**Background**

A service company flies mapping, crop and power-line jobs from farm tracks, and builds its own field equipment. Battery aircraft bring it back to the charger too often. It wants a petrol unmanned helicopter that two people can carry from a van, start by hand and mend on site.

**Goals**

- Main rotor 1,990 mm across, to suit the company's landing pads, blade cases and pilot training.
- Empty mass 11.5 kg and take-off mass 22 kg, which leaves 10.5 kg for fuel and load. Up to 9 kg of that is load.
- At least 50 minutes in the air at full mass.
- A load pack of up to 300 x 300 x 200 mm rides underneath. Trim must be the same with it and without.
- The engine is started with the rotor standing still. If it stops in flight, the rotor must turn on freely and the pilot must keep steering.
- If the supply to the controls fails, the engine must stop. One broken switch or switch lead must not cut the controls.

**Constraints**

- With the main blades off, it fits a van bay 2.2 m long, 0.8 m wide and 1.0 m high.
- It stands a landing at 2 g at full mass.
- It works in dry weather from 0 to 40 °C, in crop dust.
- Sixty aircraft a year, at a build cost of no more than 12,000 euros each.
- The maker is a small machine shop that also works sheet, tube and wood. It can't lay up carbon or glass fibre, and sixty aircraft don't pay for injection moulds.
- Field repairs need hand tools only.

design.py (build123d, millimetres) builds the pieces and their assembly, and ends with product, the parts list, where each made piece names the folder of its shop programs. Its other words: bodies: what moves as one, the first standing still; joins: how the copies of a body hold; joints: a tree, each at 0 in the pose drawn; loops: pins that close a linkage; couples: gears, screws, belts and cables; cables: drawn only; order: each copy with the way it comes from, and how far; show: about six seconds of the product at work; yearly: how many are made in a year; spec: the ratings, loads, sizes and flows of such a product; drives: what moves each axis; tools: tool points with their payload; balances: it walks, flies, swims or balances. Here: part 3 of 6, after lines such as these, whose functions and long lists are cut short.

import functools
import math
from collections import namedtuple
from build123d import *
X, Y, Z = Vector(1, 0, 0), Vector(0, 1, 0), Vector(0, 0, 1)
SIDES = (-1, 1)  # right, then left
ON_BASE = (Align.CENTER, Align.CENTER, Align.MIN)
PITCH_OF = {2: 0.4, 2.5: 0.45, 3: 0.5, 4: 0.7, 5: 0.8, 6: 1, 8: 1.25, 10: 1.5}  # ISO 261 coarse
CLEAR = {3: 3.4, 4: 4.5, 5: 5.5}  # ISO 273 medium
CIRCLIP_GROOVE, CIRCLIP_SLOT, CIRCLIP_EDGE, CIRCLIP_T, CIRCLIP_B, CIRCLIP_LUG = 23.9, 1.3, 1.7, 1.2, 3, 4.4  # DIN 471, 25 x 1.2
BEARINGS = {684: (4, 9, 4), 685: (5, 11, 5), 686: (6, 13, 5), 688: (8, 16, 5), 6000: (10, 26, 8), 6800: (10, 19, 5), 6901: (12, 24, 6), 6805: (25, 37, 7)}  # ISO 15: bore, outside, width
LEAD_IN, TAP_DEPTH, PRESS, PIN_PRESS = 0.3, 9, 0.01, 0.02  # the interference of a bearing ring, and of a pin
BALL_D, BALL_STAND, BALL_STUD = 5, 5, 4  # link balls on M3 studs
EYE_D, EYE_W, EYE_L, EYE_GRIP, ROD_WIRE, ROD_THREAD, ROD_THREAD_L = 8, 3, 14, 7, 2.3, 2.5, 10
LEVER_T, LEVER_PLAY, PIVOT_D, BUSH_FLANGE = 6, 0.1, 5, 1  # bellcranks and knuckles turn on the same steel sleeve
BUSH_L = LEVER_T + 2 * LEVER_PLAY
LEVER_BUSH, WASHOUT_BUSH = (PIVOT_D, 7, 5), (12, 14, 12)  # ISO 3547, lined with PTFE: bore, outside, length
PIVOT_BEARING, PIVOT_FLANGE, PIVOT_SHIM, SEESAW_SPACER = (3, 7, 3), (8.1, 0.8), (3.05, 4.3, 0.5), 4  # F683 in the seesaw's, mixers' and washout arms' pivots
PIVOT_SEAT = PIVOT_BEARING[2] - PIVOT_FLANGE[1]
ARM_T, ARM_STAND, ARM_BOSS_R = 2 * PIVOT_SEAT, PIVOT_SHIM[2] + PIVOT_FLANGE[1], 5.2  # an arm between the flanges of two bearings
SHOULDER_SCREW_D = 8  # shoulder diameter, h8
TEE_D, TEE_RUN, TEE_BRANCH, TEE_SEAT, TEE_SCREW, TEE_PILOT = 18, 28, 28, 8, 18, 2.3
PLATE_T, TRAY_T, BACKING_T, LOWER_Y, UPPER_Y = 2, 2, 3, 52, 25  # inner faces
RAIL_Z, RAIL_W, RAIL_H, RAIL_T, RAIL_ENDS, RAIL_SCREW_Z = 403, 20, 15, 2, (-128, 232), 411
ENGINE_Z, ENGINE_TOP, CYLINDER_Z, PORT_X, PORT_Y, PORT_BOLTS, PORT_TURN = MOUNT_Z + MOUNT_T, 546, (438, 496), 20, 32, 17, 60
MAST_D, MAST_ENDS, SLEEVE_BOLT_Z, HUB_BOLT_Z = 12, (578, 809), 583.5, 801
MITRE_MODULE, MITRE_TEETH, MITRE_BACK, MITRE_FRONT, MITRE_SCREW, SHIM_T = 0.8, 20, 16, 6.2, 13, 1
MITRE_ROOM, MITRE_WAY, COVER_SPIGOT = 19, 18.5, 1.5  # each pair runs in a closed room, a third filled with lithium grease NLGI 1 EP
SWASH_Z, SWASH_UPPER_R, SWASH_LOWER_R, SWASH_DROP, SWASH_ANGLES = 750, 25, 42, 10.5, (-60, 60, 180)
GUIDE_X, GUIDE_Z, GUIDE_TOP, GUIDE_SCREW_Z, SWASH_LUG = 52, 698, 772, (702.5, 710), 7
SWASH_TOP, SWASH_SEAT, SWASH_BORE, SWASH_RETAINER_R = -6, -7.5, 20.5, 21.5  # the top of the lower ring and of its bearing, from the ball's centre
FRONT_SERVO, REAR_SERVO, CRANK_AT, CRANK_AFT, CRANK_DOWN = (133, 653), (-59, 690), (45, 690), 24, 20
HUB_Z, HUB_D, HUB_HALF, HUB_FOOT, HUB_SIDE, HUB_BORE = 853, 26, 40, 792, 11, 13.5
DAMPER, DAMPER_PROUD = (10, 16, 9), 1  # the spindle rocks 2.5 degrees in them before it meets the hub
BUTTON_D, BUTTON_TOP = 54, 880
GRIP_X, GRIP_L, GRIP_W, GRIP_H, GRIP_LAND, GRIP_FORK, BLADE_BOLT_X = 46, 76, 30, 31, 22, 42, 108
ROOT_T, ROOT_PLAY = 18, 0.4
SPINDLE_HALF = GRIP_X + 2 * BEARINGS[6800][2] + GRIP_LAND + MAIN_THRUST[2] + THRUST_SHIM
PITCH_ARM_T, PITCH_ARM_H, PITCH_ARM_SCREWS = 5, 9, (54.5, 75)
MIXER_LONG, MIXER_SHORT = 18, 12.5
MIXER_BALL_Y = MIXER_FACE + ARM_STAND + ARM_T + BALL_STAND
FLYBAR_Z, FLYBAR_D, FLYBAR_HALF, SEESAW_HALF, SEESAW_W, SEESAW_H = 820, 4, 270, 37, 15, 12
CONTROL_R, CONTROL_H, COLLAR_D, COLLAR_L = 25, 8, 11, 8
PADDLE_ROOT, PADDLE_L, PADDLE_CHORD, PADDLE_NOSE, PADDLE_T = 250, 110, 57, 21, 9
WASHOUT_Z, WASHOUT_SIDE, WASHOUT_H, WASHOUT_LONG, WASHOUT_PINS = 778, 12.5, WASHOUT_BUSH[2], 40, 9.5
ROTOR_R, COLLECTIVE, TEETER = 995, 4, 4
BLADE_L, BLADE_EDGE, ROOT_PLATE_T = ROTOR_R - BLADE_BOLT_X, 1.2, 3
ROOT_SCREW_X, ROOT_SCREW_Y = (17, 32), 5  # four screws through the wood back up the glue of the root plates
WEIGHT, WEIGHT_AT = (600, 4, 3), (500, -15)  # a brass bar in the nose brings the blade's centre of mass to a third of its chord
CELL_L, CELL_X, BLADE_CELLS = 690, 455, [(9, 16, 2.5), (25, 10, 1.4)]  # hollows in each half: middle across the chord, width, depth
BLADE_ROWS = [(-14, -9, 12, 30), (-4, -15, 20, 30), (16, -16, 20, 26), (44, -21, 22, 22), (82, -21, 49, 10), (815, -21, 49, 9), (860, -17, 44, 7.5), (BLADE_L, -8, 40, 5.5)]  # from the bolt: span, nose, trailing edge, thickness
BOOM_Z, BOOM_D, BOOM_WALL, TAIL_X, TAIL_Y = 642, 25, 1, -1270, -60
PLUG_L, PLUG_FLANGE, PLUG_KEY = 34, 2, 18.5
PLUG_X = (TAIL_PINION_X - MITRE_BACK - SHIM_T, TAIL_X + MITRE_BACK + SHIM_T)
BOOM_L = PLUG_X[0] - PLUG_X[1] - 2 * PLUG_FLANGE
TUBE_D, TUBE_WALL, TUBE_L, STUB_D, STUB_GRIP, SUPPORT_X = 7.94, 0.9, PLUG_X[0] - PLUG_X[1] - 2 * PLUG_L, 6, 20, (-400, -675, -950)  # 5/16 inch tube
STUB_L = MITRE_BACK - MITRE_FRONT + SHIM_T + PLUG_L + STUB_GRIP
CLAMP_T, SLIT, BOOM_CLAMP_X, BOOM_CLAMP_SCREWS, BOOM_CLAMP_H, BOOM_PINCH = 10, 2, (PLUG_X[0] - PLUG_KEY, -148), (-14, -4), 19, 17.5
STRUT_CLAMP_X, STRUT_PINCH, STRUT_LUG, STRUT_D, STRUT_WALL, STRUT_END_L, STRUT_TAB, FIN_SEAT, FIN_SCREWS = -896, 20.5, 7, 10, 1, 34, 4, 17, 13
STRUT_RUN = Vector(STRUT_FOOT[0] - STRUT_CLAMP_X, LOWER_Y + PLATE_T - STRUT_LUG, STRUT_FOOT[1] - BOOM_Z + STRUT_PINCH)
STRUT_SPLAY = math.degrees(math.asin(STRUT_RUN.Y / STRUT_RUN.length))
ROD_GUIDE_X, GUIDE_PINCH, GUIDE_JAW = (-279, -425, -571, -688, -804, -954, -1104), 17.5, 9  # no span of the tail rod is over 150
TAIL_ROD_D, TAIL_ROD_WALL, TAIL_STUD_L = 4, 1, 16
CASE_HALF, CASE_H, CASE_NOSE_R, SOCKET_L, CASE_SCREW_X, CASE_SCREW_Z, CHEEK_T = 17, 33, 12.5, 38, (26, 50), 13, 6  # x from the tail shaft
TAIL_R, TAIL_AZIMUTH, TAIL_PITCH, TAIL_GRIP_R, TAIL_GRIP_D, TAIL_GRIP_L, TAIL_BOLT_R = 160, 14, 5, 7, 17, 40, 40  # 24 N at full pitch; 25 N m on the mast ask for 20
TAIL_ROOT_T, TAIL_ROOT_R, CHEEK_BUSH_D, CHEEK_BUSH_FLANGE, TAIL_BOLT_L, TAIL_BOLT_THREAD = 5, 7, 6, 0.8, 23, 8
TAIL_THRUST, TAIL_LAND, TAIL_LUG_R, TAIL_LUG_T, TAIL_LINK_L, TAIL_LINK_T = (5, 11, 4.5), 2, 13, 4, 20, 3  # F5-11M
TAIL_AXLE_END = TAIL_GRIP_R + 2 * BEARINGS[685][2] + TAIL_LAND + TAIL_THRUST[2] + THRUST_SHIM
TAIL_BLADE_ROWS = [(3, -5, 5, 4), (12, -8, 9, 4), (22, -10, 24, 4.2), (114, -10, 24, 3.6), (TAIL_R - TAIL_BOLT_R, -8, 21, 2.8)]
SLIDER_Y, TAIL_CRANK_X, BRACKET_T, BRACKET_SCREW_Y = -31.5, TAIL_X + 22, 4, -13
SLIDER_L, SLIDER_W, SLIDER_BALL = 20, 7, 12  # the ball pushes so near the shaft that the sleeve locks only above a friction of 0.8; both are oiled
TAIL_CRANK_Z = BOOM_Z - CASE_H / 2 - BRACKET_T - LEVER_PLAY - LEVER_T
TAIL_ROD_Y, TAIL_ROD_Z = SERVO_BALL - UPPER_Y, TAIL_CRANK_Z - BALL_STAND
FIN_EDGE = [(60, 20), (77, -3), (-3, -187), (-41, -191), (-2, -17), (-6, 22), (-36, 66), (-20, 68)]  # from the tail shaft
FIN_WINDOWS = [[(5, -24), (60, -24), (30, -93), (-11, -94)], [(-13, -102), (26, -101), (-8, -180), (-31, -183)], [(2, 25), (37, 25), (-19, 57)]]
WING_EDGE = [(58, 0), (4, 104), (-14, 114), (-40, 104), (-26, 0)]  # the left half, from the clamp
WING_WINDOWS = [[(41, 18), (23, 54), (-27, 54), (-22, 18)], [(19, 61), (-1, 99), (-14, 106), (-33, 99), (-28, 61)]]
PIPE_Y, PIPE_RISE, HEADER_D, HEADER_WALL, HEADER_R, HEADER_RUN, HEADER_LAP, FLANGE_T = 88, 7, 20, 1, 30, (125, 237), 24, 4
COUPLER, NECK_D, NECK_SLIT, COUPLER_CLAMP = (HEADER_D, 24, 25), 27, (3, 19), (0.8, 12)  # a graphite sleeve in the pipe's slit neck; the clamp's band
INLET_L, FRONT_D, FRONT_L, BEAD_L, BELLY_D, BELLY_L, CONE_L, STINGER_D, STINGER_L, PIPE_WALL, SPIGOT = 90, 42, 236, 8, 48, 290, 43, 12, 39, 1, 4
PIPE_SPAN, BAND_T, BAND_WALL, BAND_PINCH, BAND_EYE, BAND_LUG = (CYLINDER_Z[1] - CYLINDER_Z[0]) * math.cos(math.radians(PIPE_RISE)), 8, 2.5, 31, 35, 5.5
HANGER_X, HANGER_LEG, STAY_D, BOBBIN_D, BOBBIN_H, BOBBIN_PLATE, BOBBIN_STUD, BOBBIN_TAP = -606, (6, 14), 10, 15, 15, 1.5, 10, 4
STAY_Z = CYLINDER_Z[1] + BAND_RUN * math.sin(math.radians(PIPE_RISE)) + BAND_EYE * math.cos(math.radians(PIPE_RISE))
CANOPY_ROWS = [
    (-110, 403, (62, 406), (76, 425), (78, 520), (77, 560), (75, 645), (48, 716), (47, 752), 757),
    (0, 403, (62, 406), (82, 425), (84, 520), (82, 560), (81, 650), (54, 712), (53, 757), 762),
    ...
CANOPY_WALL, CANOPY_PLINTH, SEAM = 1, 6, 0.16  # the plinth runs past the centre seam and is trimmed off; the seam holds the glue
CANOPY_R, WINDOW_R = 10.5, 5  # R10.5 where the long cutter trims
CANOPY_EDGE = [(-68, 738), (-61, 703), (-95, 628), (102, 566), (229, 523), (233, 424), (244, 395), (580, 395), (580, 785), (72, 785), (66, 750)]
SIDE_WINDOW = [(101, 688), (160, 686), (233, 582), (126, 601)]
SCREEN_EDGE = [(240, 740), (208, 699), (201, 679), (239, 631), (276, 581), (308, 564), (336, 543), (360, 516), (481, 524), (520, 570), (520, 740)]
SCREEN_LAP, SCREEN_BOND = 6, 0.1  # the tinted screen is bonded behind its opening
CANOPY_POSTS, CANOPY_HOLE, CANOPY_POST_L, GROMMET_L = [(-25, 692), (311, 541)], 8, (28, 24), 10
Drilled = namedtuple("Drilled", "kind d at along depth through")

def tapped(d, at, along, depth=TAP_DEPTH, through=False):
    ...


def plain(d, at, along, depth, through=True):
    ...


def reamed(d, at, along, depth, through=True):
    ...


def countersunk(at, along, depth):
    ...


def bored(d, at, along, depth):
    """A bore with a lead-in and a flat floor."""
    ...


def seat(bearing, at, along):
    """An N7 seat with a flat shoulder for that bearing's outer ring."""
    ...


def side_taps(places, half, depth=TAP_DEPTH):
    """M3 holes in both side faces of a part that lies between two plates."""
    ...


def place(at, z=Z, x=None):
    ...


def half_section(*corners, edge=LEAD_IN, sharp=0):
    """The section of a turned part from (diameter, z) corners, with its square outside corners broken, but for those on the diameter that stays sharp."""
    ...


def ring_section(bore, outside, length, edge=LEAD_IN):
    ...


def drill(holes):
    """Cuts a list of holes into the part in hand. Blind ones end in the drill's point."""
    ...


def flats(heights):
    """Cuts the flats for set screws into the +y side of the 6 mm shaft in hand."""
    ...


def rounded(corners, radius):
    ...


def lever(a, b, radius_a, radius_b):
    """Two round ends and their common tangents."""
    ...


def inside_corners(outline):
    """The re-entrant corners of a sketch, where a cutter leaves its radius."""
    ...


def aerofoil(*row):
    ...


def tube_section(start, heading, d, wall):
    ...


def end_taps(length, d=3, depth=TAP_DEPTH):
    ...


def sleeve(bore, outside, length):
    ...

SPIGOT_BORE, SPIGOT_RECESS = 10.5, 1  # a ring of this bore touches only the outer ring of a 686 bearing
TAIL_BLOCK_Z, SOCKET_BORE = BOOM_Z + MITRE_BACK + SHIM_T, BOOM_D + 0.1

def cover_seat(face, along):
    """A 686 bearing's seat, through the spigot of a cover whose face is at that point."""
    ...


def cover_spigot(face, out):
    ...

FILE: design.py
def push_rod(length):
    with BuildPart() as rod:  # M2.5 rolled on both ends
        end = [(0, 0), (ROD_THREAD, 0), (ROD_THREAD, ROD_THREAD_L), (ROD_WIRE, ROD_THREAD_L)]
        revolve(half_section(*end, *[(d, length - z) for d, z in end[::-1]], edge=0), Axis.Z)
    return rod.part


def pivot_hole():
    return reamed(LEVER_BUSH[1], Z * LEVER_T, -Z, LEVER_T)


def bearing_hole():
    return reamed(PIVOT_BEARING[1] - PRESS, Z * ARM_T, -Z, ARM_T)


def ball_hole(x, y, thick=LEVER_T):
    return tapped(3, (x, y, thick), -Z, thick, True)


def bellcrank(a, b, holes, boss=0):
    with BuildPart() as crank:
        with BuildSketch() as outline:
            add([lever((0, 0), a, 5.5, 3.5), lever((0, 0), b, 5.5, 3.5)])
            fillet(inside_corners(outline), 4)
        extrude(amount=LEVER_T)
        if boss:
            with Locations((*a, LEVER_T)):
                Cylinder(3.2, boss, align=ON_BASE)
        drill(holes)
    return crank.part


BELLCRANK_HOLES = [pivot_hole(), ball_hole(-CRANK_AFT, 0), ball_hole(0, -CRANK_DOWN)]


def make_bellcrank():
    return bellcrank((-CRANK_AFT, 0), (0, -CRANK_DOWN), BELLCRANK_HOLES)


SWASH_FLANGE_R, SWASH_ARM_R, SWASH_FOOT = SWASH_UPPER_R - BALL_STAND, SWASH_LOWER_R - BALL_STAND, SWASH_SEAT - BEARINGS[6805][2]
RETAINERS = [(X * SWASH_RETAINER_R).rotate(Axis.Z, a) + Z * SWASH_FOOT for a in SWASH_ANGLES]  # three washers keep the bearing in the lower ring, and a circlip on the upper one
SWASH_UPPER_HOLES = [tapped(3, way * SWASH_FLANGE_R, -way, 5) for way in (X, Y, -X, -Y)]
SWASH_LOWER_HOLES = [*(tapped(3, (X * SWASH_ARM_R).rotate(Axis.Z, a) - Z * SWASH_DROP, (-X).rotate(Axis.Z, a), 5) for a in SWASH_ANGLES),
                     reamed(3 - PIN_PRESS, X * SWASH_ARM_R, -X, SWASH_LUG), seat(6805, Z * SWASH_FOOT, Z), *(tapped(3, p, Z, 5.2) for p in RETAINERS)]


def make_upper_swash_ring():
    groove, foot, journal, race = SWASH_FOOT - CIRCLIP_SLOT, SWASH_FOOT - CIRCLIP_SLOT - CIRCLIP_EDGE, BEARINGS[6805][0] + PRESS, 22 - 4 * PRESS
    with BuildPart() as ring:  # the origin is the centre of the ball
        revolve(half_section((race, 4), (2 * SWASH_FLANGE_R, 4), (2 * SWASH_FLANGE_R, -3.5), (28, -3.5), (28, SWASH_SEAT), (journal, SWASH_SEAT), (journal, foot), (SWASH_BORE, foot), (SWASH_BORE, -3.5), (race, -3.5), edge=0.2), Axis.Z)
        revolve(half_section((CIRCLIP_GROOVE, groove), (28, groove), (28, SWASH_FOOT), (CIRCLIP_GROOVE, SWASH_FOOT), edge=0), Axis.Z, mode=Mode.SUBTRACT)
        drill(SWASH_UPPER_HOLES)
    return ring.part


def make_lower_swash_ring():
    with BuildPart() as ring:
        with BuildSketch(Plane.XY.offset(SWASH_TOP)) as outline:
            Circle(23)
            for angle in (0, *SWASH_ANGLES):
                Rectangle(SWASH_ARM_R, 8, rotation=angle, align=(Align.MIN, Align.CENTER))
            fillet(inside_corners(outline), 5.5)
            Circle(17, mode=Mode.SUBTRACT)
        extrude(amount=SWASH_FOOT - SWASH_TOP)
        with Locations((SWASH_ARM_R - SWASH_LUG / 2, 0, SWASH_TOP)):  # the guide pin lies level with the ball's centre, so that a roll doesn't turn the ring
            Box(SWASH_LUG, 8, 4 - SWASH_TOP, align=ON_BASE)
        drill(SWASH_LOWER_HOLES)
    return ring.part


GUIDE_T, GUIDE_BAR, GUIDE_SLOT, GUIDE_FORK = 7, 17, 3.1, 4
GUIDE_HOLES = [tapped(3, (s * UPPER_Y, z - GUIDE_Z, GUIDE_T / 2), -s * X) for s in SIDES for z in GUIDE_SCREW_Z]


def make_swash_guide():
    top = GUIDE_TOP - GUIDE_Z
    with BuildPart() as guide:
        with BuildSketch() as outline:
            Rectangle(2 * UPPER_Y, GUIDE_BAR, align=(Align.CENTER, Align.MIN))
            RectangleRounded(11, top, 2, align=(Align.CENTER, Align.MIN))
            fillet(inside_corners(outline), 5.5)
            with Locations((0, top)):
                SlotOverall(2 * (top - GUIDE_BAR - 3), GUIDE_SLOT, rotation=90, mode=Mode.SUBTRACT)
        extrude(amount=GUIDE_T)
        with Locations((0, top, 0), (0, top, GUIDE_T)):  # the fork is thinned, so that the pin can lean in it
            Box(30, 2 * (top - GUIDE_BAR - 6), GUIDE_T - GUIDE_FORK, mode=Mode.SUBTRACT)
        drill(GUIDE_HOLES)
    return guide.part


WASHOUT_BASE_HOLES = [reamed(WASHOUT_BUSH[1], Z * (WASHOUT_H / 2), -Z, WASHOUT_H), *(reamed(2.05, (s * WASHOUT_PINS, 0, WASHOUT_H / 2), -Z, WASHOUT_H) for s in SIDES),
                      *(tapped(3, Y * (s * WASHOUT_SIDE), -s * Y, WASHOUT_SIDE - 4, True) for s in SIDES)]


def make_washout_base():
    with BuildPart() as base:
        with BuildSketch():
            RectangleRounded(2 * WASHOUT_PINS + 7, 2 * WASHOUT_SIDE, 7)
        extrude(amount=WASHOUT_H / 2, both=True)
        drill(WASHOUT_BASE_HOLES)
    return base.part


WASHOUT_BOSS = WASHOUT_SIDE + ARM_STAND - BUSH_L / 2
WASHOUT_ARM_HOLES = [bearing_hole(), *(tapped(3, (x, 0, ARM_T + WASHOUT_BOSS), -Z, 6) for x in (-WASHOUT_LONG, SWASH_UPPER_R))]


def make_washout_arm():
    with BuildPart() as arm:  # +z faces the mast
        with BuildSketch():
            add([lever((0, 0), (x, 0), ARM_BOSS_R, 3.5) for x in (-WASHOUT_LONG, SWASH_UPPER_R)])
        extrude(amount=ARM_T)
        with Locations((-WASHOUT_LONG, 0, ARM_T), (SWASH_UPPER_R, 0, ARM_T)):
            Cylinder(3.2, WASHOUT_BOSS, align=ON_BASE)
        drill(WASHOUT_ARM_HOLES)
    return arm.part


KNUCKLE_L = 9
KNUCKLE_HOLES = [pivot_hole(), tapped(ROD_THREAD, (KNUCKLE_L, 0, LEVER_T / 2), -X, KNUCKLE_L - 1, True)]


def make_knuckle():
    with BuildPart() as knuckle:
        with BuildSketch() as outline:
            Circle(ARM_BOSS_R)
            Rectangle(KNUCKLE_L, 6, align=(Align.MIN, Align.CENTER))
            fillet(inside_corners(outline), 4)
        extrude(amount=LEVER_T)
        drill(KNUCKLE_HOLES)
    return knuckle.part


# ================ Rotor head
HUB_CHEEK = SEESAW_W / 2 + SEESAW_SPACER + PIVOT_SEAT
HUB_HOLES = [reamed(MAST_D, Z * (HUB_FOOT - HUB_Z), Z, FLYBAR_Z - HUB_FOOT - 8), plain(4.1, (0, -HUB_SIDE, HUB_BOLT_Z - HUB_Z), Y, 2 * HUB_SIDE),
             *(reamed(2 - PIN_PRESS, (s * WASHOUT_PINS, 0, HUB_FOOT - HUB_Z), Z, 8, False) for s in SIDES), tapped(4, Z * (HUB_D / 2), -Z, HUB_D / 2 - 3, True),
             reamed(PIVOT_BEARING[1] - PRESS, (HUB_CHEEK, 0, FLYBAR_Z - HUB_Z), -X, 2 * HUB_CHEEK),
             *(plain(HUB_BORE, X * (s * HUB_HALF), -s * X, HUB_HALF) for s in SIDES), *(bored(DAMPER[1], X * (s * HUB_HALF), -s * X, DAMPER[2] - DAMPER_PROUD) for s in SIDES)]


def make_hub():
    with BuildPart() as hub:  # the origin is the middle of the spindle
        Cylinder(HUB_D / 2, 2 * HUB_HALF, rotation=(0, 90, 0))
        with BuildSketch(Plane.YZ) as section:
            Circle(HUB_D / 2)
            with Locations((0, HUB_FOOT - HUB_Z)):
                Rectangle(2 * HUB_SIDE, HUB_Z - HUB_FOOT + HUB_D / 2, align=(Align.CENTER, Align.MIN))
            fillet([v for v in section.vertices() if abs(abs(v.X) - HUB_SIDE) < 0.01 and abs(v.Y) < HUB_SIDE], 6.5)
        extrude(amount=HUB_CHEEK, both=True)
        with BuildSketch(Plane.XZ):  # the seesaw's window
            with Locations((0, FLYBAR_Z - HUB_Z)):
                RectangleRounded(SEESAW_W + 2 * LEVER_PLAY, 24, 3.1)
        extrude(amount=HUB_SIDE, both=True, mode=Mode.SUBTRACT)
        drill(HUB_HOLES)
    return hub.part


BUTTON_H = BUTTON_TOP - HUB_Z - HUB_D / 2


def make_head_button():
    with BuildPart() as button:
        revolve(half_section((CLEAR[4], 0), (16, 0), (16, BUTTON_H - 7), (BUTTON_D, BUTTON_H - 4), (BUTTON_D, BUTTON_H - 1.5), (BUTTON_D - 12, BUTTON_H), (7.5, BUTTON_H), (7.5, BUTTON_H - 4), (CLEAR[4], BUTTON_H - 4), sharp=CLEAR[4]), Axis.Z)
    return button.part


SPINDLE_HOLES = end_taps(2 * SPINDLE_HALF, 6, 14)


def make_spindle():
    with BuildPart() as spindle:
        revolve(ring_section(0, DAMPER[0], 2 * SPINDLE_HALF), Axis.Z)
        drill(SPINDLE_HOLES)
    return spindle.part


def make_grip_spacer():
    return sleeve(DAMPER[0] + 0.05, 12.8, GRIP_X - HUB_HALF - DAMPER_PROUD)


GRIP_BOLT, GRIP_D, GRIP_THROAT, FORK_W, FORK_R = BLADE_BOLT_X - GRIP_X, 36, 14, ROOT_T + ROOT_PLAY, 4.5  # the blade's nut closes the fork on the root
FORK_LEAD = [(s * x, z) for s in SIDES for x, z in ((FORK_W / 2, GRIP_L - 4), (FORK_W / 2 + 1, GRIP_L))[::s]]
GRIP_HOLES = [reamed(SHOULDER_SCREW_D + 0.02, (GRIP_H / 2, 0, GRIP_BOLT), -X, GRIP_H), *(tapped(3, (0, -GRIP_W / 2, x - GRIP_X), Y, GRIP_W / 2 - 4, True) for x in PITCH_ARM_SCREWS)]


def grip_bore(bearing, land, through, length):
    """From the fork's end to the hub's: the long bore, the land that the blade's pull bears on, and the inner bearing's seat."""
    d, width = BEARINGS[bearing][1] - PRESS, BEARINGS[bearing][2]
    return (d, length), (d, width + land), (through, width + land), (through, width), (d, width), (d, 0)


def grip_blank():
    return half_section((28, 0), (GRIP_D, 4), (GRIP_D, GRIP_L), *grip_bore(6800, GRIP_LAND, GRIP_THROAT, GRIP_L), sharp=GRIP_THROAT)


def make_blade_grip():
    with BuildPart() as grip:  # z is the span, y the chord
        revolve(grip_blank(), Axis.Z)
        with BuildSketch(Plane.YZ):
            add(lever((0, GRIP_FORK), (0, GRIP_BOLT), GRIP_W / 2, GRIP_L - GRIP_BOLT - 1))
            Rectangle(GRIP_W, GRIP_FORK, align=(Align.CENTER, Align.MIN))
        extrude(amount=GRIP_H / 2, both=True, mode=Mode.INTERSECT)
        with BuildSketch(Plane.XZ):
            with Locations((0, GRIP_FORK)):
                RectangleRounded(FORK_W, GRIP_L, FORK_R, align=(Align.CENTER, Align.MIN))
            Polygon(*FORK_LEAD, align=None)
        extrude(amount=GRIP_W, both=True, mode=Mode.SUBTRACT)
        drill(GRIP_HOLES)
    return grip.part


PITCH_ARM_HOLES = [ball_hole(0, 0, PITCH_ARM_T), *(plain(CLEAR[3], (x, 0, PITCH_ARM_T), -Z, PITCH_ARM_T) for x in PITCH_ARM_SCREWS)]


def make_pitch_arm():
    with BuildPart() as arm:
        with BuildSketch():
            add(lever((0, 0), (PITCH_ARM_SCREWS[1], 0), PITCH_ARM_H / 2, PITCH_ARM_H / 2 + 2))
        extrude(amount=PITCH_ARM_T)
        drill(PITCH_ARM_HOLES)
    return arm.part


MIXER_HOLES = [bearing_hole(), ball_hole(MIXER_LONG, 0, ARM_T), ball_hole(-MIXER_SHORT, 0, ARM_T)]


def make_mixer():
    with BuildPart() as mixer:
        with BuildSketch():
            add([lever((0, 0), (x, 0), ARM_BOSS_R, 3.3) for x in (MIXER_LONG, -MIXER_SHORT)])
        extrude(amount=ARM_T)
        drill(MIXER_HOLES)
    return mixer.part


SEESAW_HOLES = [*(plain(4.6, Y * (s * SEESAW_HALF), -s * Y, SEESAW_HALF + s) for s in SIDES), *(seat(684, Y * (s * SEESAW_HALF), -s * Y) for s in SIDES),
                *(tapped(3, (s * SEESAW_W / 2, s * y, 0), -s * X, SEESAW_W / 2 - 1, True) for s in SIDES for y in (0, MIXER_BALL_Y))]


def make_seesaw():
    with BuildPart() as seesaw:
        with BuildSketch():
            Rectangle(SEESAW_W, 2 * SEESAW_HALF)
            with Locations(*[(s * (SEESAW_W / 2 + 1), -s * (SWASH_UPPER_R + 1.5)) for s in SIDES]):  # the pitch rods pass here
                SlotCenterToCenter(4, 10.5, rotation=90, mode=Mode.SUBTRACT)
        extrude(amount=SEESAW_H / 2, both=True)
        drill(SEESAW_HOLES)
    return seesaw.part


PADDLE_GRIP = FLYBAR_HALF - PADDLE_ROOT
FLYBAR_THREAD = PADDLE_GRIP + 2


def make_flybar():
    with BuildPart() as bar:  # M4 on both ends
        revolve(ring_section(0, FLYBAR_D, 2 * FLYBAR_HALF, edge=0.5), Axis.Z)
    return bar.part


CONTROL_W = 7
CONTROL_FACE = SEESAW_HALF + 0.5  # a shim lies between the arm and the bearing
CONTROL_HOLES = [reamed(FLYBAR_D + 0.02, (0, CONTROL_FACE + CONTROL_W, 0), -Y, CONTROL_W), tapped(3, (6, CONTROL_FACE + CONTROL_W / 2, 0), -X, 4.8, True), tapped(3, (-CONTROL_R, BALL_STAND, 0), Y, 5)]


def make_control_arm():
    with BuildPart() as arm:  # the origin is the middle of the flybar
        with BuildSketch() as outline:
            Polygon((6, CONTROL_FACE), (6, CONTROL_FACE + CONTROL_W), (6 - CONTROL_R, CONTROL_FACE + CONTROL_W), (-CONTROL_R - 3, CONTROL_FACE - 2), (-CONTROL_R - 3, BALL_STAND),
                    (3 - CONTROL_R, BALL_STAND), (3 - CONTROL_R, CONTROL_FACE), align=None)
            fillet(inside_corners(outline), 5.5)
        extrude(amount=CONTROL_H / 2, both=True)
        drill(CONTROL_HOLES)
    return arm.part


COLLAR_HOLES = [tapped(3, (COLLAR_D / 2, 0, COLLAR_L / 2), -X, COLLAR_D / 2 - 1.2, True)]


def make_flybar_collar():
    with BuildPart() as collar:
        revolve(ring_section(FLYBAR_D + 0.05, COLLAR_D, COLLAR_L), Axis.Z)
        drill(COLLAR_HOLES)
    return collar.part


PADDLE_HOLES = [tapped(4, (0, 0, 0), X, PADDLE_GRIP + 2)]


def make_paddle():
    trail = PADDLE_CHORD - PADDLE_NOSE
    with BuildPart() as paddle:
        loft([aerofoil(0, -PADDLE_NOSE, trail, PADDLE_T, 1.2), aerofoil(PADDLE_L - 5, -PADDLE_NOSE, trail, PADDLE_T, 1.2), aerofoil(PADDLE_L, 4 - PADDLE_NOSE, trail - 1, PADDLE_T - 3, 1.2)], ruled=True)
        drill([plain(h.d - PITCH_OF[h.d], h.at, h.along, h.depth + 3 * PITCH_OF[h.d], False) for h in PADDLE_HOLES])  # sintered at the core size, and tapped M4
    return paddle.part


ROOT_BUSH_D, HALF_T = 12, ROOT_T / 2 - ROOT_PLATE_T
ROOT_HOLES = [plain(ROOT_BUSH_D, (0, 0, 0), Z, HALF_T), *(plain(3.1, (x, s * ROOT_SCREW_Y, 0), Z, HALF_T) for x in ROOT_SCREW_X for s in SIDES)]
BLADE_POCKETS = [(*WEIGHT_AT, WEIGHT[0] + 4.4, WEIGHT[1] + 0.2, WEIGHT[2] / 2 + 0.05), *((CELL_X, y, CELL_L, width, depth) for y, width, depth in BLADE_CELLS)]


@functools.cache
def make_upper_blade_half():
    with BuildPart() as half:
        loft([aerofoil(*row, BLADE_EDGE) for row in BLADE_ROWS], ruled=True)
        Box(2 * ROTOR_R, 200, HALF_T, align=ON_BASE, mode=Mode.INTERSECT)
        for x, y, length, width, depth in BLADE_POCKETS:
            with BuildSketch():
                with Locations((x, y)):
                    SlotOverall(length, width)
            extrude(amount=depth, mode=Mode.SUBTRACT)
        drill(ROOT_HOLES)
    return half.part


def make_lower_blade_half():
    with BuildPart() as half:
        add(make_upper_blade_half())
        mirror(about=Plane.XY, mode=Mode.REPLACE)
    return half.part


def make_blade_weight():
    with BuildPart() as bar:
        Box(*WEIGHT)
    return bar.part


ROOT_PLATE_HOLES = [plain(ROOT_BUSH_D, Z * ROOT_PLATE_T, -Z, ROOT_PLATE_T), *(countersunk((x, ROOT_SCREW_Y, ROOT_PLATE_T), -Z, ROOT_PLATE_T) for x in ROOT_SCREW_X),
                    *(tapped(3, (x, -ROOT_SCREW_Y, ROOT_PLATE_T), -Z, ROOT_PLATE_T, True) for x in ROOT_SCREW_X)]


def make_root_plate():
    with BuildPart() as plate:  # two of them take the blade's pull of 3.4 kN from the wood to the bush
        with BuildSketch():
            add(lever((0, 0), (ROOT_SCREW_X[1] + 2, 0), 13, 10))
        extrude(amount=ROOT_PLATE_T)
        drill(ROOT_PLATE_HOLES)
    return plate.part


def make_root_bush():
    return sleeve(SHOULDER_SCREW_D + 0.05, ROOT_BUSH_D - 0.1, ROOT_T - 0.2)


# ================ Boom and tail drive
BOOM_KEY = PLUG_KEY - PLUG_FLANGE
BOOM_HOLES = [plain(CLEAR[3], (s * BOOM_D / 2, 0, z), -s * X, 3) for z, s in ((BOOM_KEY, -1), (BOOM_L - BOOM_KEY, 1), (BOOM_L - BOOM_KEY, -1))]
TUBE_HOLES = [plain(2, (TUBE_D / 2, 0, z), -X, TUBE_D) for z in (STUB_GRIP / 2, TUBE_L - STUB_GRIP / 2)]
STUB_HOLES, STUB_FLATS = [reamed(2 - PIN_PRESS, (STUB_D / 2, 0, STUB_GRIP / 2), -X, STUB_D)], [STUB_L + MITRE_FRONT - MITRE_SCREW]
PLUG_D = BOOM_D - 2 * BOOM_WALL - 0.2
PLUG_HOLES = [tapped(3, (s * PLUG_D / 2, 0, PLUG_KEY), -s * X, PLUG_D / 2 - 3, True) for s in SIDES]


def tube(d, wall, length, holes=()):
    with BuildPart() as cut:
        revolve(ring_section(d - 2 * wall, d, length, edge=0), Axis.Z)
        if holes:
            drill(holes)
    return cut.part


def make_boom():
    return tube(BOOM_D, BOOM_WALL, BOOM_L, BOOM_HOLES)


def make_torque_tube():
    return tube(TUBE_D, TUBE_WALL, TUBE_L, TUBE_HOLES)


def make_tube_stub():
    with BuildPart() as stub:  # bonded and pinned in the torque tube
        revolve(ring_section(0, STUB_D, STUB_L), Axis.Z)
        flats(STUB_FLATS)
        drill(STUB_HOLES)
    return stub.part


def make_boom_plug():
    d, width = BEARINGS[686][1] - PRESS, BEARINGS[686][2]
    with BuildPart() as plug:
        revolve(half_section((d, 0), (BOOM_D - 0.2, 0), (BOOM_D - 0.2, PLUG_FLANGE), (PLUG_D, PLUG_FLANGE), (PLUG_D, PLUG_L), (d, PLUG_L), (d, PLUG_L - width), (10, PLUG_L - width), (10, width), (d, width)), Axis.Z)
        drill(PLUG_HOLES)
    return plug.part


def pinch_holes(y, lug, thick):
    """A clearance hole through the first jaw and a thread in the second."""
    return [plain(CLEAR[3], (-lug, y, thick / 2), X, lug), tapped(3, (lug, y, thick / 2), -X, lug, True)]


BOOM_LUG = 7
BOOM_CLAMP_FOOT = sum(BOOM_CLAMP_SCREWS) / 2 - BOOM_CLAMP_H / 2

BOOM_CLAMP_HOLES = [*pinch_holes(BOOM_PINCH, BOOM_LUG, CLAMP_T), *(tapped(3, (s * UPPER_Y, y, CLAMP_T / 2), -s * X) for s in SIDES for y in BOOM_CLAMP_SCREWS),
                    plain(CLEAR[3], (0, BOOM_CLAMP_FOOT, CLAMP_T / 2), Y, -BOOM_CLAMP_FOOT - BOOM_D / 2 + 1)]  # the last is for the screw that keys the boom


def make_boom_clamp():
    with BuildPart() as clamp:
        with BuildSketch() as outline:
            Circle(BOOM_D / 2 + 2.5)
            with Locations((0, sum(BOOM_CLAMP_SCREWS) / 2)):
                Rectangle(2 * UPPER_Y, BOOM_CLAMP_H)
            Rectangle(2 * BOOM_LUG, BOOM_PINCH + 4, align=(Align.CENTER, Align.MIN))
            fillet(inside_corners(outline), 2.2)
            Circle(BOOM_D / 2, mode=Mode.SUBTRACT)
            Rectangle(SLIT, BOOM_D, align=(Align.CENTER, Align.MIN), mode=Mode.SUBTRACT)
        extrude(amount=CLAMP_T)
        drill(BOOM_CLAMP_HOLES)
    return clamp.part


STRUT_CLAMP_HOLES = [plain(CLEAR[3], (-STRUT_LUG, -STRUT_PINCH, CLAMP_T / 2), X, 2 * STRUT_LUG), *(tapped(3, (s * FIN_SCREWS, FIN_SEAT, CLAMP_T / 2), -Y, 6) for s in SIDES)]


def make_strut_clamp():
    with BuildPart() as clamp:
        with BuildSketch() as outline:
            Circle(BOOM_D / 2 + 2.5)
            Polygon((-15, 0), (15, 0), (FIN_SCREWS + 4, 8), (FIN_SCREWS + 4, FIN_SEAT), (-FIN_SCREWS - 4, FIN_SEAT), (-FIN_SCREWS - 4, 8), align=None)
            Rectangle(2 * STRUT_LUG, STRUT_PINCH + 4.5, align=(Align.CENTER, Align.MAX))
            fillet([v for v in inside_corners(outline) if v.Y < -5], 1.6)
            Circle(BOOM_D / 2, mode=Mode.SUBTRACT)
            Rectangle(SLIT, 2 * BOOM_D, align=(Align.CENTER, Align.MAX), mode=Mode.SUBTRACT)
        extrude(amount=CLAMP_T)
        drill(STRUT_CLAMP_HOLES)
    return clamp.part


STRUT_L = STRUT_RUN.length - 2 * STRUT_END_L
STRUT_END_D, TAB_L, TAB_FACE = 11, 15, Y.rotate(Axis.X, STRUT_SPLAY)
STRUT_END_HOLES = [plain(CLEAR[3], TAB_FACE * (STRUT_TAB / 2), -TAB_FACE, STRUT_TAB)]


def make_strut():
    return tube(STRUT_D, STRUT_WALL, STRUT_L)  # it buckles at 380 N, twice what the peak torque puts on it


def make_strut_end():
    spigot = STRUT_D - 2 * STRUT_WALL - 0.2
    with BuildPart() as end:  # the origin is the eye
        revolve(half_section((0, -5), (7, -5), (STRUT_END_D, -3), (STRUT_END_D, STRUT_END_L), (spigot, STRUT_END_L), (spigot, STRUT_END_L + 16), (0, STRUT_END_L + 16)), Axis.Z)
        with Locations(Rot(STRUT_SPLAY, 0, 0)), GridLocations(0, STRUT_TAB + 6, 1, 2):
            Box(12, 6, 2 * TAB_L, mode=Mode.SUBTRACT)
        drill(STRUT_END_HOLES)
    return end.part


def make_rod_guide():
    eye = TAIL_ROD_Z - BOOM_Z
    with BuildPart() as guide:  # x is across the boom, to the left
        with BuildSketch() as outline:
            Circle(BOOM_D / 2 + 3.5)
            Rectangle(2 * GUIDE_JAW, GUIDE_PINCH + 4.5, align=(Align.CENTER, Align.MAX))
            with Locations((-SLIT / 2, 0)):
                Rectangle(GUIDE_JAW - SLIT / 2, -eye, align=(Align.MAX, Align.MAX))
            with Locations((TAIL_ROD_Y, eye)):
                Circle(TAIL_ROD_D / 2 + 3.1)
            with Locations((0, BOOM_D / 2 + 3)):
                RectangleRounded(10, 5, 1.5)
            Circle(BOOM_D / 2, mode=Mode.SUBTRACT)
            Rectangle(SLIT, GUIDE_PINCH + 5, align=(Align.CENTER, Align.MAX), mode=Mode.SUBTRACT)
            with Locations((TAIL_ROD_Y, eye)):
                Circle(TAIL_ROD_D / 2 + 1.2, mode=Mode.SUBTRACT)  # the servo's arm lowers the rod's end by 1 mm as it swings
        extrude(amount=CLAMP_T / 2, both=True)
        drill([plain(3.2, (GUIDE_JAW, -GUIDE_PINCH, 0), -X, GUIDE_JAW), plain(TEE_PILOT, (0, -GUIDE_PINCH, 0), -X, GUIDE_JAW)])
    return guide.part


CASE_SCREWS = [(x, s * CASE_SCREW_Z) for x in CASE_SCREW_X for s in SIDES]
SOCKET_X, KEY_X = PLUG_X[1] + PLUG_FLANGE - TAIL_X, PLUG_X[1] + PLUG_KEY - TAIL_X
SOCKET_MOUTH = X * (SOCKET_X + SOCKET_L)
SOCKET_BORES = [reamed(MITRE_ROOM, Y * CASE_HALF, -Y, 2 * CASE_HALF), plain(MITRE_WAY, SOCKET_MOUTH, -X, SOCKET_MOUTH.X), bored(SOCKET_BORE, SOCKET_MOUTH, -X, SOCKET_L + PLUG_FLANGE)]
SOCKET_HOLES = [*side_taps(CASE_SCREWS, CASE_HALF, 8), *(plain(CLEAR[3], (KEY_X, 0, s * CASE_H / 2), -s * Z, 6) for s in SIDES), tapped(3, (KEY_X, BRACKET_SCREW_Y, -CASE_H / 2), Z, 7)]


def case_outline():
    half = [(0, CASE_NOSE_R), (SOCKET_X, CASE_H / 2), (SOCKET_MOUTH.X, CASE_H / 2)]
    with BuildSketch(mode=Mode.PRIVATE) as outline:
        Circle(CASE_NOSE_R)
        Polygon(*[(x, -y) for x, y in half], *half[::-1], align=None)
    return outline.sketch


def make_tail_socket():
    """The tail gearbox: the boom's plug stops on its shoulder, and the cheeks shut its room. The origin is on the tail shaft."""
    with BuildPart() as socket:
        extrude(Plane.XZ * case_outline(), CASE_HALF, both=True)
        drill([*SOCKET_BORES, *SOCKET_HOLES])
    return socket.part


CHEEK_HOLES = [plain(SPIGOT_BORE, Z * (CHEEK_T + COVER_SPIGOT), -Z, CHEEK_T + COVER_SPIGOT), cover_seat(Z * CHEEK_T, -Z),
               *(plain(CLEAR[3], (x, y, CHEEK_T), -Z, CHEEK_T) for x, y in CASE_SCREWS)]


def make_tail_cheek():
    with BuildPart() as cheek:
        with BuildSketch():
            add(case_outline())
            with Locations((sum(CASE_SCREW_X) / 2 - 3, 0)):
                SlotOverall(36, 16, mode=Mode.SUBTRACT)
        extrude(amount=CHEEK_T)
        add(cover_spigot(Z * CHEEK_T, Z))
        drill(CHEEK_HOLES)
    return cheek.part


def make_tail_fin():
    with BuildPart() as fin:
        with BuildSketch():
            add(rounded(FIN_EDGE, 3.5))
            add([rounded(w, 2.2) for w in FIN_WINDOWS], mode=Mode.SUBTRACT)
            with Locations(*CASE_SCREWS):
                Circle(CLEAR[3] / 2, mode=Mode.SUBTRACT)
        extrude(amount=TRAY_T)
    return fin.part


def make_tail_wing():
    with BuildPart() as wing:
        with BuildSketch():
            add(rounded(WING_EDGE + [(x, -y) for x, y in WING_EDGE[-2:0:-1]], 6))
            add([rounded([(x, s * y) for x, y in w[::s]], 2.5) for w in WING_WINDOWS for s in SIDES], mode=Mode.SUBTRACT)
            with GridLocations(0, 2 * FIN_SCREWS, 1, 2):
                Circle(CLEAR[3] / 2, mode=Mode.SUBTRACT)
        extrude(amount=TRAY_T)
    return wing.part


# ================ Tail rotor
TAIL_SHAFT_ENDS = (CASE_HALF + BEARINGS[686][2], TAIL_Y - 7)
TAIL_SHAFT_L, TAIL_SHAFT_FLATS = TAIL_SHAFT_ENDS[0] - TAIL_SHAFT_ENDS[1], [TAIL_SHAFT_ENDS[0] - y for y in (MITRE_SCREW, TAIL_Y)]


def make_tail_shaft():
    with BuildPart() as shaft:
        revolve(ring_section(0, STUB_D, TAIL_SHAFT_L), Axis.Z)
        flats(TAIL_SHAFT_FLATS)
    return shaft.part


def make_shaft_spacer():
    return sleeve(STUB_D + 0.1, 8, CASE_HALF + MITRE_FRONT)


TAIL_HUB_HOLES = [*(tapped(3, Z * (s * TAIL_AXLE_END), -s * Z, 8.5) for s in SIDES), reamed(STUB_D + 0.02, X * 7, -X, 14), tapped(4, Y * 7, -Y, 5, True)]


def make_tail_hub():
    half = [(14, TAIL_GRIP_R - 1), (6.8, TAIL_GRIP_R - 1), (6.8, TAIL_GRIP_R), (5, TAIL_GRIP_R), (5, TAIL_AXLE_END), (0, TAIL_AXLE_END)]
    with BuildPart() as hub:
        revolve(half_section(*[(d, -z) for d, z in half[::-1]], *half, edge=0.2), Axis.Z)
        drill(TAIL_HUB_HOLES)
    return hub.part


TAIL_LUG = (-Y * TAIL_LUG_R).rotate(Axis.Z, TAIL_PITCH)  # square to the shaft in the middle of its travel
TAIL_GRIP_BOLT, TAIL_GRIP_FLAT, TAIL_GRIP_THROAT, TAIL_FORK, TAIL_FORK_W = TAIL_BOLT_R - TAIL_GRIP_R, 8, 8, 15, TAIL_ROOT_T + ROOT_PLAY
TAIL_GRIP_HOLES = [reamed(CHEEK_BUSH_D, (TAIL_GRIP_FLAT, 0, TAIL_GRIP_BOLT), -X, 2 * TAIL_GRIP_FLAT), tapped(2, TAIL_LUG, Z, TAIL_LUG_T, True)]


def make_tail_grip():
    with BuildPart() as grip:  # z is the span, y the chord
        extrude(lever((0, 0), (TAIL_LUG.X, TAIL_LUG.Y), TAIL_GRIP_D / 2 + 0.5, 3), TAIL_LUG_T, dir=Z)
        Cylinder(TAIL_GRIP_D / 2, TAIL_GRIP_L, align=ON_BASE)
        revolve(half_section((0, 0), (0, TAIL_GRIP_L), *grip_bore(685, TAIL_LAND, TAIL_GRIP_THROAT, TAIL_GRIP_L), edge=0), Axis.Z, mode=Mode.SUBTRACT)
        with Locations((0, 0, TAIL_GRIP_L)):
            with GridLocations(2 * TAIL_GRIP_FLAT + 4, 0, 2, 1):
                Box(4, TAIL_GRIP_D, 26, mode=Mode.SUBTRACT)
            Box(TAIL_FORK_W, 2 * TAIL_GRIP_D, 2 * TAIL_FORK, mode=Mode.SUBTRACT)
        drill(TAIL_GRIP_HOLES)
    return grip.part


def make_cheek_bush():
    """Two of them reach across the grip's bore to the blade's root, so that its bolt is in shear alone. z = 0 lies on the grip."""
    d, reach = CHEEK_BUSH_D - 0.02, TAIL_GRIP_FLAT - TAIL_ROOT_T / 2
    with BuildPart() as bush:
        revolve(half_section((3.1, -reach), (d, -reach), (d, 0), (8, 0), (8, CHEEK_BUSH_FLANGE), (3.1, CHEEK_BUSH_FLANGE), edge=0.2), Axis.Z)
    return bush.part


def make_tail_blade():
    with BuildPart() as blade:
        loft([aerofoil(*row, 0.9) for row in TAIL_BLADE_ROWS], ruled=True)
        with BuildSketch():
            add(lever((0, 0), (7, 0), TAIL_ROOT_R, 6))
        extrude(amount=TAIL_ROOT_T / 2, both=True)
        drill([plain(3.05, Z * (TAIL_ROOT_T / 2), -Z, TAIL_ROOT_T)])
    return blade.part


YOKE_AT, YOKE_T = SLIDER_Y - TAIL_Y - TAIL_LINK_L, 6  # along the shaft, outward from the middle of the slider's bearing


def make_slider_sleeve():
    back, shoulder = -SLIDER_W / 2, -BEARINGS[688][2] / 2
    with BuildPart() as body:
        revolve(half_section((STUB_D + 0.04, back), (10.4, back), (10.4, shoulder), (8, shoulder), (8, back + SLIDER_L), (STUB_D + 0.04, back + SLIDER_L), edge=0.2), Axis.Z)
    return body.part


RING_TAIL = SLIDER_BALL + BALL_D / 2
SLIDER_RING_HOLES = [bored(BEARINGS[688][1] - PRESS, Z * (SLIDER_W / 2), -Z, (SLIDER_W + BEARINGS[688][2]) / 2), Drilled("pocket", BALL_D + 0.05, X * RING_TAIL, -X, BALL_D + 0.4, True)]


def make_slider_ring():
    with BuildPart() as ring:  # the bellcrank's ball stands in the cup under it
        with BuildSketch() as outline:
            Circle(10.5)
            Rectangle(RING_TAIL, 9, align=(Align.MIN, Align.CENTER))
            fillet(inside_corners(outline), 3.2)
            Circle(6.5, mode=Mode.SUBTRACT)
        extrude(amount=SLIDER_W / 2, both=True)
        drill(SLIDER_RING_HOLES)
    return ring.part


YOKE_FACE = TAIL_GRIP_R + TAIL_LUG_T
YOKE_HOLES = [reamed(7.97, Z * (YOKE_T / 2), -Z, YOKE_AT + YOKE_T / 2 - 2.5), *(tapped(2, (s * YOKE_FACE, s * TAIL_LUG_R, 0), -s * X, 4.5) for s in SIDES)]


def make_pitch_yoke():
    with BuildPart() as yoke:  # pressed on the sleeve; x lies along the blades
        with BuildSketch() as outline:
            Circle(7)
            with PolarLocations(0, 2):
                Polygon((-3, 3), (4, -2), (YOKE_FACE, TAIL_LUG_R - 4), (YOKE_FACE, TAIL_LUG_R + 3), (3, TAIL_LUG_R + 3), align=None)
            fillet(inside_corners(outline), 2.2)
        extrude(amount=YOKE_T / 2, both=True)
        with Locations((0, 0, 2.5 - YOKE_AT)):
            Cylinder(5.2, YOKE_AT - 2.5, align=ON_BASE)
        drill(YOKE_HOLES)
    return yoke.part


TAIL_LINK_HOLES = [reamed(3.05, (x, 0, TAIL_LINK_T), -Z, TAIL_LINK_T) for x in (0, TAIL_LINK_L)]


def make_tail_link():
    with BuildPart() as link:
        with BuildSketch():
            add(lever((0, 0), (TAIL_LINK_L, 0), 3.3, 3.3))
        extrude(amount=TAIL_LINK_T)
        drill(TAIL_LINK_HOLES)
    return link.part


TAIL_CRANK_OUT, TAIL_CRANK_ARM, TAIL_CRANK_TOP = (TAIL_X - TAIL_CRANK_X, 0), (0, TAIL_ROD_Y - SLIDER_Y), BOOM_Z - SLIDER_BALL - BALL_STAND - TAIL_CRANK_Z
TAIL_CRANK_HOLES = [pivot_hole(), ball_hole(*TAIL_CRANK_OUT, TAIL_CRANK_TOP), ball_hole(*TAIL_CRANK_ARM)]


def make_tail_bellcrank():
    return bellcrank(TAIL_CRANK_OUT, TAIL_CRANK_ARM, TAIL_CRANK_HOLES, TAIL_CRANK_TOP - LEVER_T)


BRACKET_SCREWS = [(KEY_X, 0), (KEY_X, BRACKET_SCREW_Y)]
BRACKET_HOLES = [ball_hole(TAIL_CRANK_X - TAIL_X, SLIDER_Y, BRACKET_T), *(plain(CLEAR[3], (x, y, BRACKET_T), -Z, BRACKET_T) for x, y in BRACKET_SCREWS)]


def make_bellcrank_bracket():
    with BuildPart() as bracket:
        with BuildSketch() as outline:
            add([lever(BRACKET_SCREWS[1], BRACKET_SCREWS[0], 6, 5), lever(BRACKET_SCREWS[1], (TAIL_CRANK_X - TAIL_X, SLIDER_Y), 6, 5)])
            fillet(inside_corners(outline), 5)
        extrude(amount=BRACKET_T)
        drill(BRACKET_HOLES)
    return bracket.part


# ================ Exhausts
HEADER_OUT = PIPE_Y - PORT_Y - HEADER_R
FLANGE_HOLES = [plain(CLEAR[4], (s * PORT_BOLTS, 0, FLANGE_T), -Z, FLANGE_T) for s in SIDES]


def header(run):
    with BuildPart() as pipe:  # it leaves the port along y and runs aft along -x
        with BuildLine() as path:
            FilletPolyline((0, 0), (0, PIPE_Y - PORT_Y), (-run, PIPE_Y - PORT_Y), radius=HEADER_R)
        sweep(tube_section((0, 0, 0), Y, HEADER_D, HEADER_WALL), path.wire())
    return pipe.part


def make_lower_header():
    return header(HEADER_RUN[0] + HEADER_LAP)


def make_upper_header():
    return header(HEADER_RUN[1] + HEADER_LAP)


def make_header_flange():
    with BuildPart() as flange:
        with BuildSketch():
            add([lever((0, 0), (s * PORT_BOLTS, 0), 14, 6.5) for s in SIDES])
            Circle(HEADER_D / 2 + 0.1, mode=Mode.SUBTRACT)
        extrude(amount=FLANGE_T)
        drill(FLANGE_HOLES)
    return flange.part


FRONT_FIT, BELLY_FIT, INLET_THROAT = FRONT_D - 2 * PIPE_WALL - 0.2, BELLY_D - 2 * PIPE_WALL - 0.2, 22


def make_inlet_cone():
    _, socket, depth = COUPLER
    with BuildPart() as cone:
        revolve(half_section((socket, 0), (NECK_D, 0), (NECK_D, depth + 8), (FRONT_D, INLET_L - 2), (FRONT_D, INLET_L), (FRONT_FIT, INLET_L), (FRONT_FIT, INLET_L + SPIGOT),
                             (FRONT_FIT - 2.8, INLET_L + SPIGOT), (FRONT_FIT - 2.8, INLET_L - 6), (INLET_THROAT, depth + 2), (INLET_THROAT, depth), (socket, depth), edge=0.2, sharp=INLET_THROAT), Axis.Z)
        with BuildSketch(Plane.YZ):
            SlotOverall(2 * NECK_SLIT[1], NECK_SLIT[0], rotation=90)
        extrude(amount=NECK_D, mode=Mode.SUBTRACT)
    return cone.part


def make_front_pipe():
    return tube(FRONT_D, PIPE_WALL, FRONT_L)


def make_pipe_bead():
    with BuildPart() as bead:
        revolve(half_section((FRONT_FIT - 2.8, -SPIGOT), (FRONT_FIT, -SPIGOT), (FRONT_FIT, 0), (FRONT_D, 0), (BELLY_D, BEAD_L - 2), (BELLY_D, BEAD_L), (BELLY_FIT, BEAD_L), (BELLY_FIT, BEAD_L + SPIGOT),
                             (BELLY_FIT - 2.8, BEAD_L + SPIGOT), (BELLY_FIT - 2.8, BEAD_L - 2), (FRONT_FIT - 2.8, 0), edge=0.2), Axis.Z)
    return bead.part


def make_pipe_belly():
    return tube(BELLY_D, PIPE_WALL, BELLY_L)


def make_stinger_cone():
    with BuildPart() as cone:
        revolve(half_section((BELLY_FIT - 2.8, -SPIGOT), (BELLY_FIT, -SPIGOT), (BELLY_FIT, 0), (BELLY_D, 0), (BELLY_D, 6), (38, 22), (STINGER_D, CONE_L + 2), (STINGER_D, CONE_L + STINGER_L),
                             (STINGER_D - 2, CONE_L + STINGER_L), (STINGER_D - 2, CONE_L - 3), (35.5, 21), (BELLY_FIT - 2.8, 9), edge=0.2), Axis.Z)
    return cone.part


BAND_HOLES = [plain(CLEAR[4], (-BAND_LUG, BAND_EYE, BAND_T / 2), X, 2 * BAND_LUG), *pinch_holes(-PIPE_SPAN - BAND_PINCH, BAND_LUG, BAND_T)]


def make_pipe_band():
    with BuildPart() as band:  # the origin is on the upper pipe
        with BuildSketch() as outline:
            with Locations((0, 0), (0, -PIPE_SPAN)):
                Circle(BELLY_D / 2 + BAND_WALL)
            with Locations((0, BAND_EYE + 4.5)):
                Rectangle(2 * BAND_LUG, PIPE_SPAN + BAND_EYE + BAND_PINCH + 9, align=(Align.CENTER, Align.MAX))
            fillet(inside_corners(outline), 1.6)
            for y, way in ((0, 1), (-PIPE_SPAN, -1)):
                with Locations((0, y)):
                    Circle(BELLY_D / 2, mode=Mode.SUBTRACT)
                with Locations((0, y + way * BAND_PINCH)):
                    Rectangle(SLIT, BAND_PINCH, mode=Mode.SUBTRACT)
        extrude(amount=BAND_T)
        drill(BAND_HOLES)
    return band.part


HANGER_HOLES = [plain(CLEAR[3], (-BOOM_LUG, -BOOM_PINCH, CLAMP_T / 2), X, BOOM_LUG), tapped(3, (HANGER_LEG[1], -BOOM_PINCH, CLAMP_T / 2), -X, HANGER_LEG[1], True),
                plain(CLEAR[5], (HANGER_LEG[1], STAY_Z - BOOM_Z, CLAMP_T / 2), -X, HANGER_LEG[1] - HANGER_LEG[0])]


def make_pipe_hanger():
    jaw, foot = -BOOM_PINCH - 4, STAY_Z - BOOM_Z - 6
    with BuildPart() as hanger:  # x is across the boom, to the left
        with BuildSketch() as outline:
            Circle(BOOM_D / 2 + 2.5)
            Polygon((-BOOM_LUG, 0), (-BOOM_LUG, jaw), (HANGER_LEG[0], jaw), (HANGER_LEG[0], foot), (HANGER_LEG[1], foot), (HANGER_LEG[1], 0), align=None)
            fillet(inside_corners(outline), 2.2)
            Circle(BOOM_D / 2, mode=Mode.SUBTRACT)
            Rectangle(SLIT, BOOM_D, align=(Align.CENTER, Align.MAX), mode=Mode.SUBTRACT)
        extrude(amount=CLAMP_T)
        drill(HANGER_HOLES)
    return hanger.part


# ================ Canopy
def rounded_off(points, mix):
    """Cuts the corners of a control polygon; its ends stay."""
    cut = [mix(a, b, t) for a, b in zip(points, points[1:]) for t in (0.25, 0.75)]
    return [points[0], *cut[1:-1], points[-1]]


@functools.cache
def canopy_body(inset):
    """The right half of the canopy as a solid, so far inside its outer face."""
    between = lambda a, b, t: a + (b - a) * t
    rib_between = lambda a, b, t: [between(p, q, t) for p, q in zip(a, b)]
    ribs = [rounded_off([Vector(x, -y, z - RAIL_Z) for y, z in [(-CANOPY_PLINTH, keel), *side, (-CANOPY_PLINTH, roof)]], between) for x, keel, *side, roof in CANOPY_ROWS]
    net, sections = rounded_off(rounded_off(ribs, rib_between), rib_between), []
    for i, rib in enumerate(net):
        aft, fore, last = net[max(i - 1, 0)], net[min(i + 1, len(net) - 1)], len(rib) - 1
        across = lambda j: (rib[min(j + 1, last)] - rib[j]).normalized() + (rib[j] - rib[j - 1]).normalized() if 0 < j < last else rib[min(j + 1, last)] - rib[max(j - 1, 0)]
        points = [p + across(j).cross(fore[j] - aft[j]).normalized() * inset for j, p in enumerate(rib)]
        if i in (0, len(net) - 1):
            points = [Vector(rib[0].X - inset, p.Y, p.Z) for p in points]
        points[0], points[-1] = (Vector(p.X, CANOPY_PLINTH + inset, p.Z) for p in (points[0], points[-1]))
        knots = [0] * 3 + list(range(last - 1)) + [last - 2] * 3
        sections.append(Wire([Edge.make_bspline(points, knots, 3), Edge.make_line(points[-1], points[0])]))
    return Solid.make_loft(sections)


def canopy_outline():
    """The canopy as it is trimmed, seen from the side."""
    with BuildSketch(Plane.XZ.shift_origin((0, 0, -RAIL_Z))) as side:
        Polygon(*CANOPY_EDGE, align=None)
        Polygon(*SCREEN_EDGE, align=None, mode=Mode.SUBTRACT)
        fillet(side.vertices(), CANOPY_R)
        add(rounded(SIDE_WINDOW, WINDOW_R), mode=Mode.SUBTRACT)
        with Locations(*CANOPY_POSTS):
            Circle(CANOPY_HOLE / 2, mode=Mode.SUBTRACT)
    return side.sketch


def screen_outline():
    with BuildSketch(Plane.XZ.shift_origin((0, 0, -RAIL_Z))) as side:
        Polygon(*SCREEN_EDGE, align=None)
        offset(amount=SCREEN_LAP, kind=Kind.INTERSECTION)
        fillet(side.vertices(), CANOPY_R)
    return side.sketch


@functools.cache
def make_right_canopy():
    with BuildPart() as shell:
        add(canopy_body(0))
        add(canopy_body(CANOPY_WALL), mode=Mode.SUBTRACT)
        extrude(Pos(0, -SEAM / 2, 0) * canopy_outline(), 120, dir=(0, -1, 0), mode=Mode.INTERSECT)
    return shell.part


def make_left_canopy():
    with BuildPart() as shell:
        add(make_right_canopy())
        mirror(about=Plane.XZ, mode=Mode.REPLACE)
    return shell.part


@functools.cache
def make_right_screen():
    with BuildPart() as screen:
        add(canopy_body(CANOPY_WALL + SCREEN_BOND))
        add(canopy_body(2 * CANOPY_WALL + SCREEN_BOND), mode=Mode.SUBTRACT)
        extrude(Pos(0, -SEAM / 2, 0) * screen_outline(), 120, dir=(0, -1, 0), mode=Mode.INTERSECT)
    return screen.part


def make_left_screen():
    with BuildPart() as screen:
        add(make_right_screen())
        mirror(about=Plane.XZ, mode=Mode.REPLACE)
    return screen.part


# ================ Where things lie
def point(frame, *at):
    return (frame * Pos(*at)).position


def way(frame, direction):
    return (frame * Pos(direction)).position - frame.position


def on_side(x, z, y, side):
    """A place on the right (-1) or left (1), so far from the middle, with +z outward."""
    return place((x, side * y, z), Y * side, X)


def across(x, z, half):
    """For a post that runs from the right to the left."""
    return place((x, -half, z), Y, X)


def plate_at(y):
    """For a side plate whose left face lies at y."""
    return place((0, y, RAIL_Z), -Y, X)


def along_boom(x, z=BOOM_Z):
    """+z forward, +x to the left, +y up."""
    return place((x, 0, z), X, Y)


def aft_from(x):
    """+z aft along the boom, +x up."""
    return place((x, 0, BOOM_Z), -X, Z)
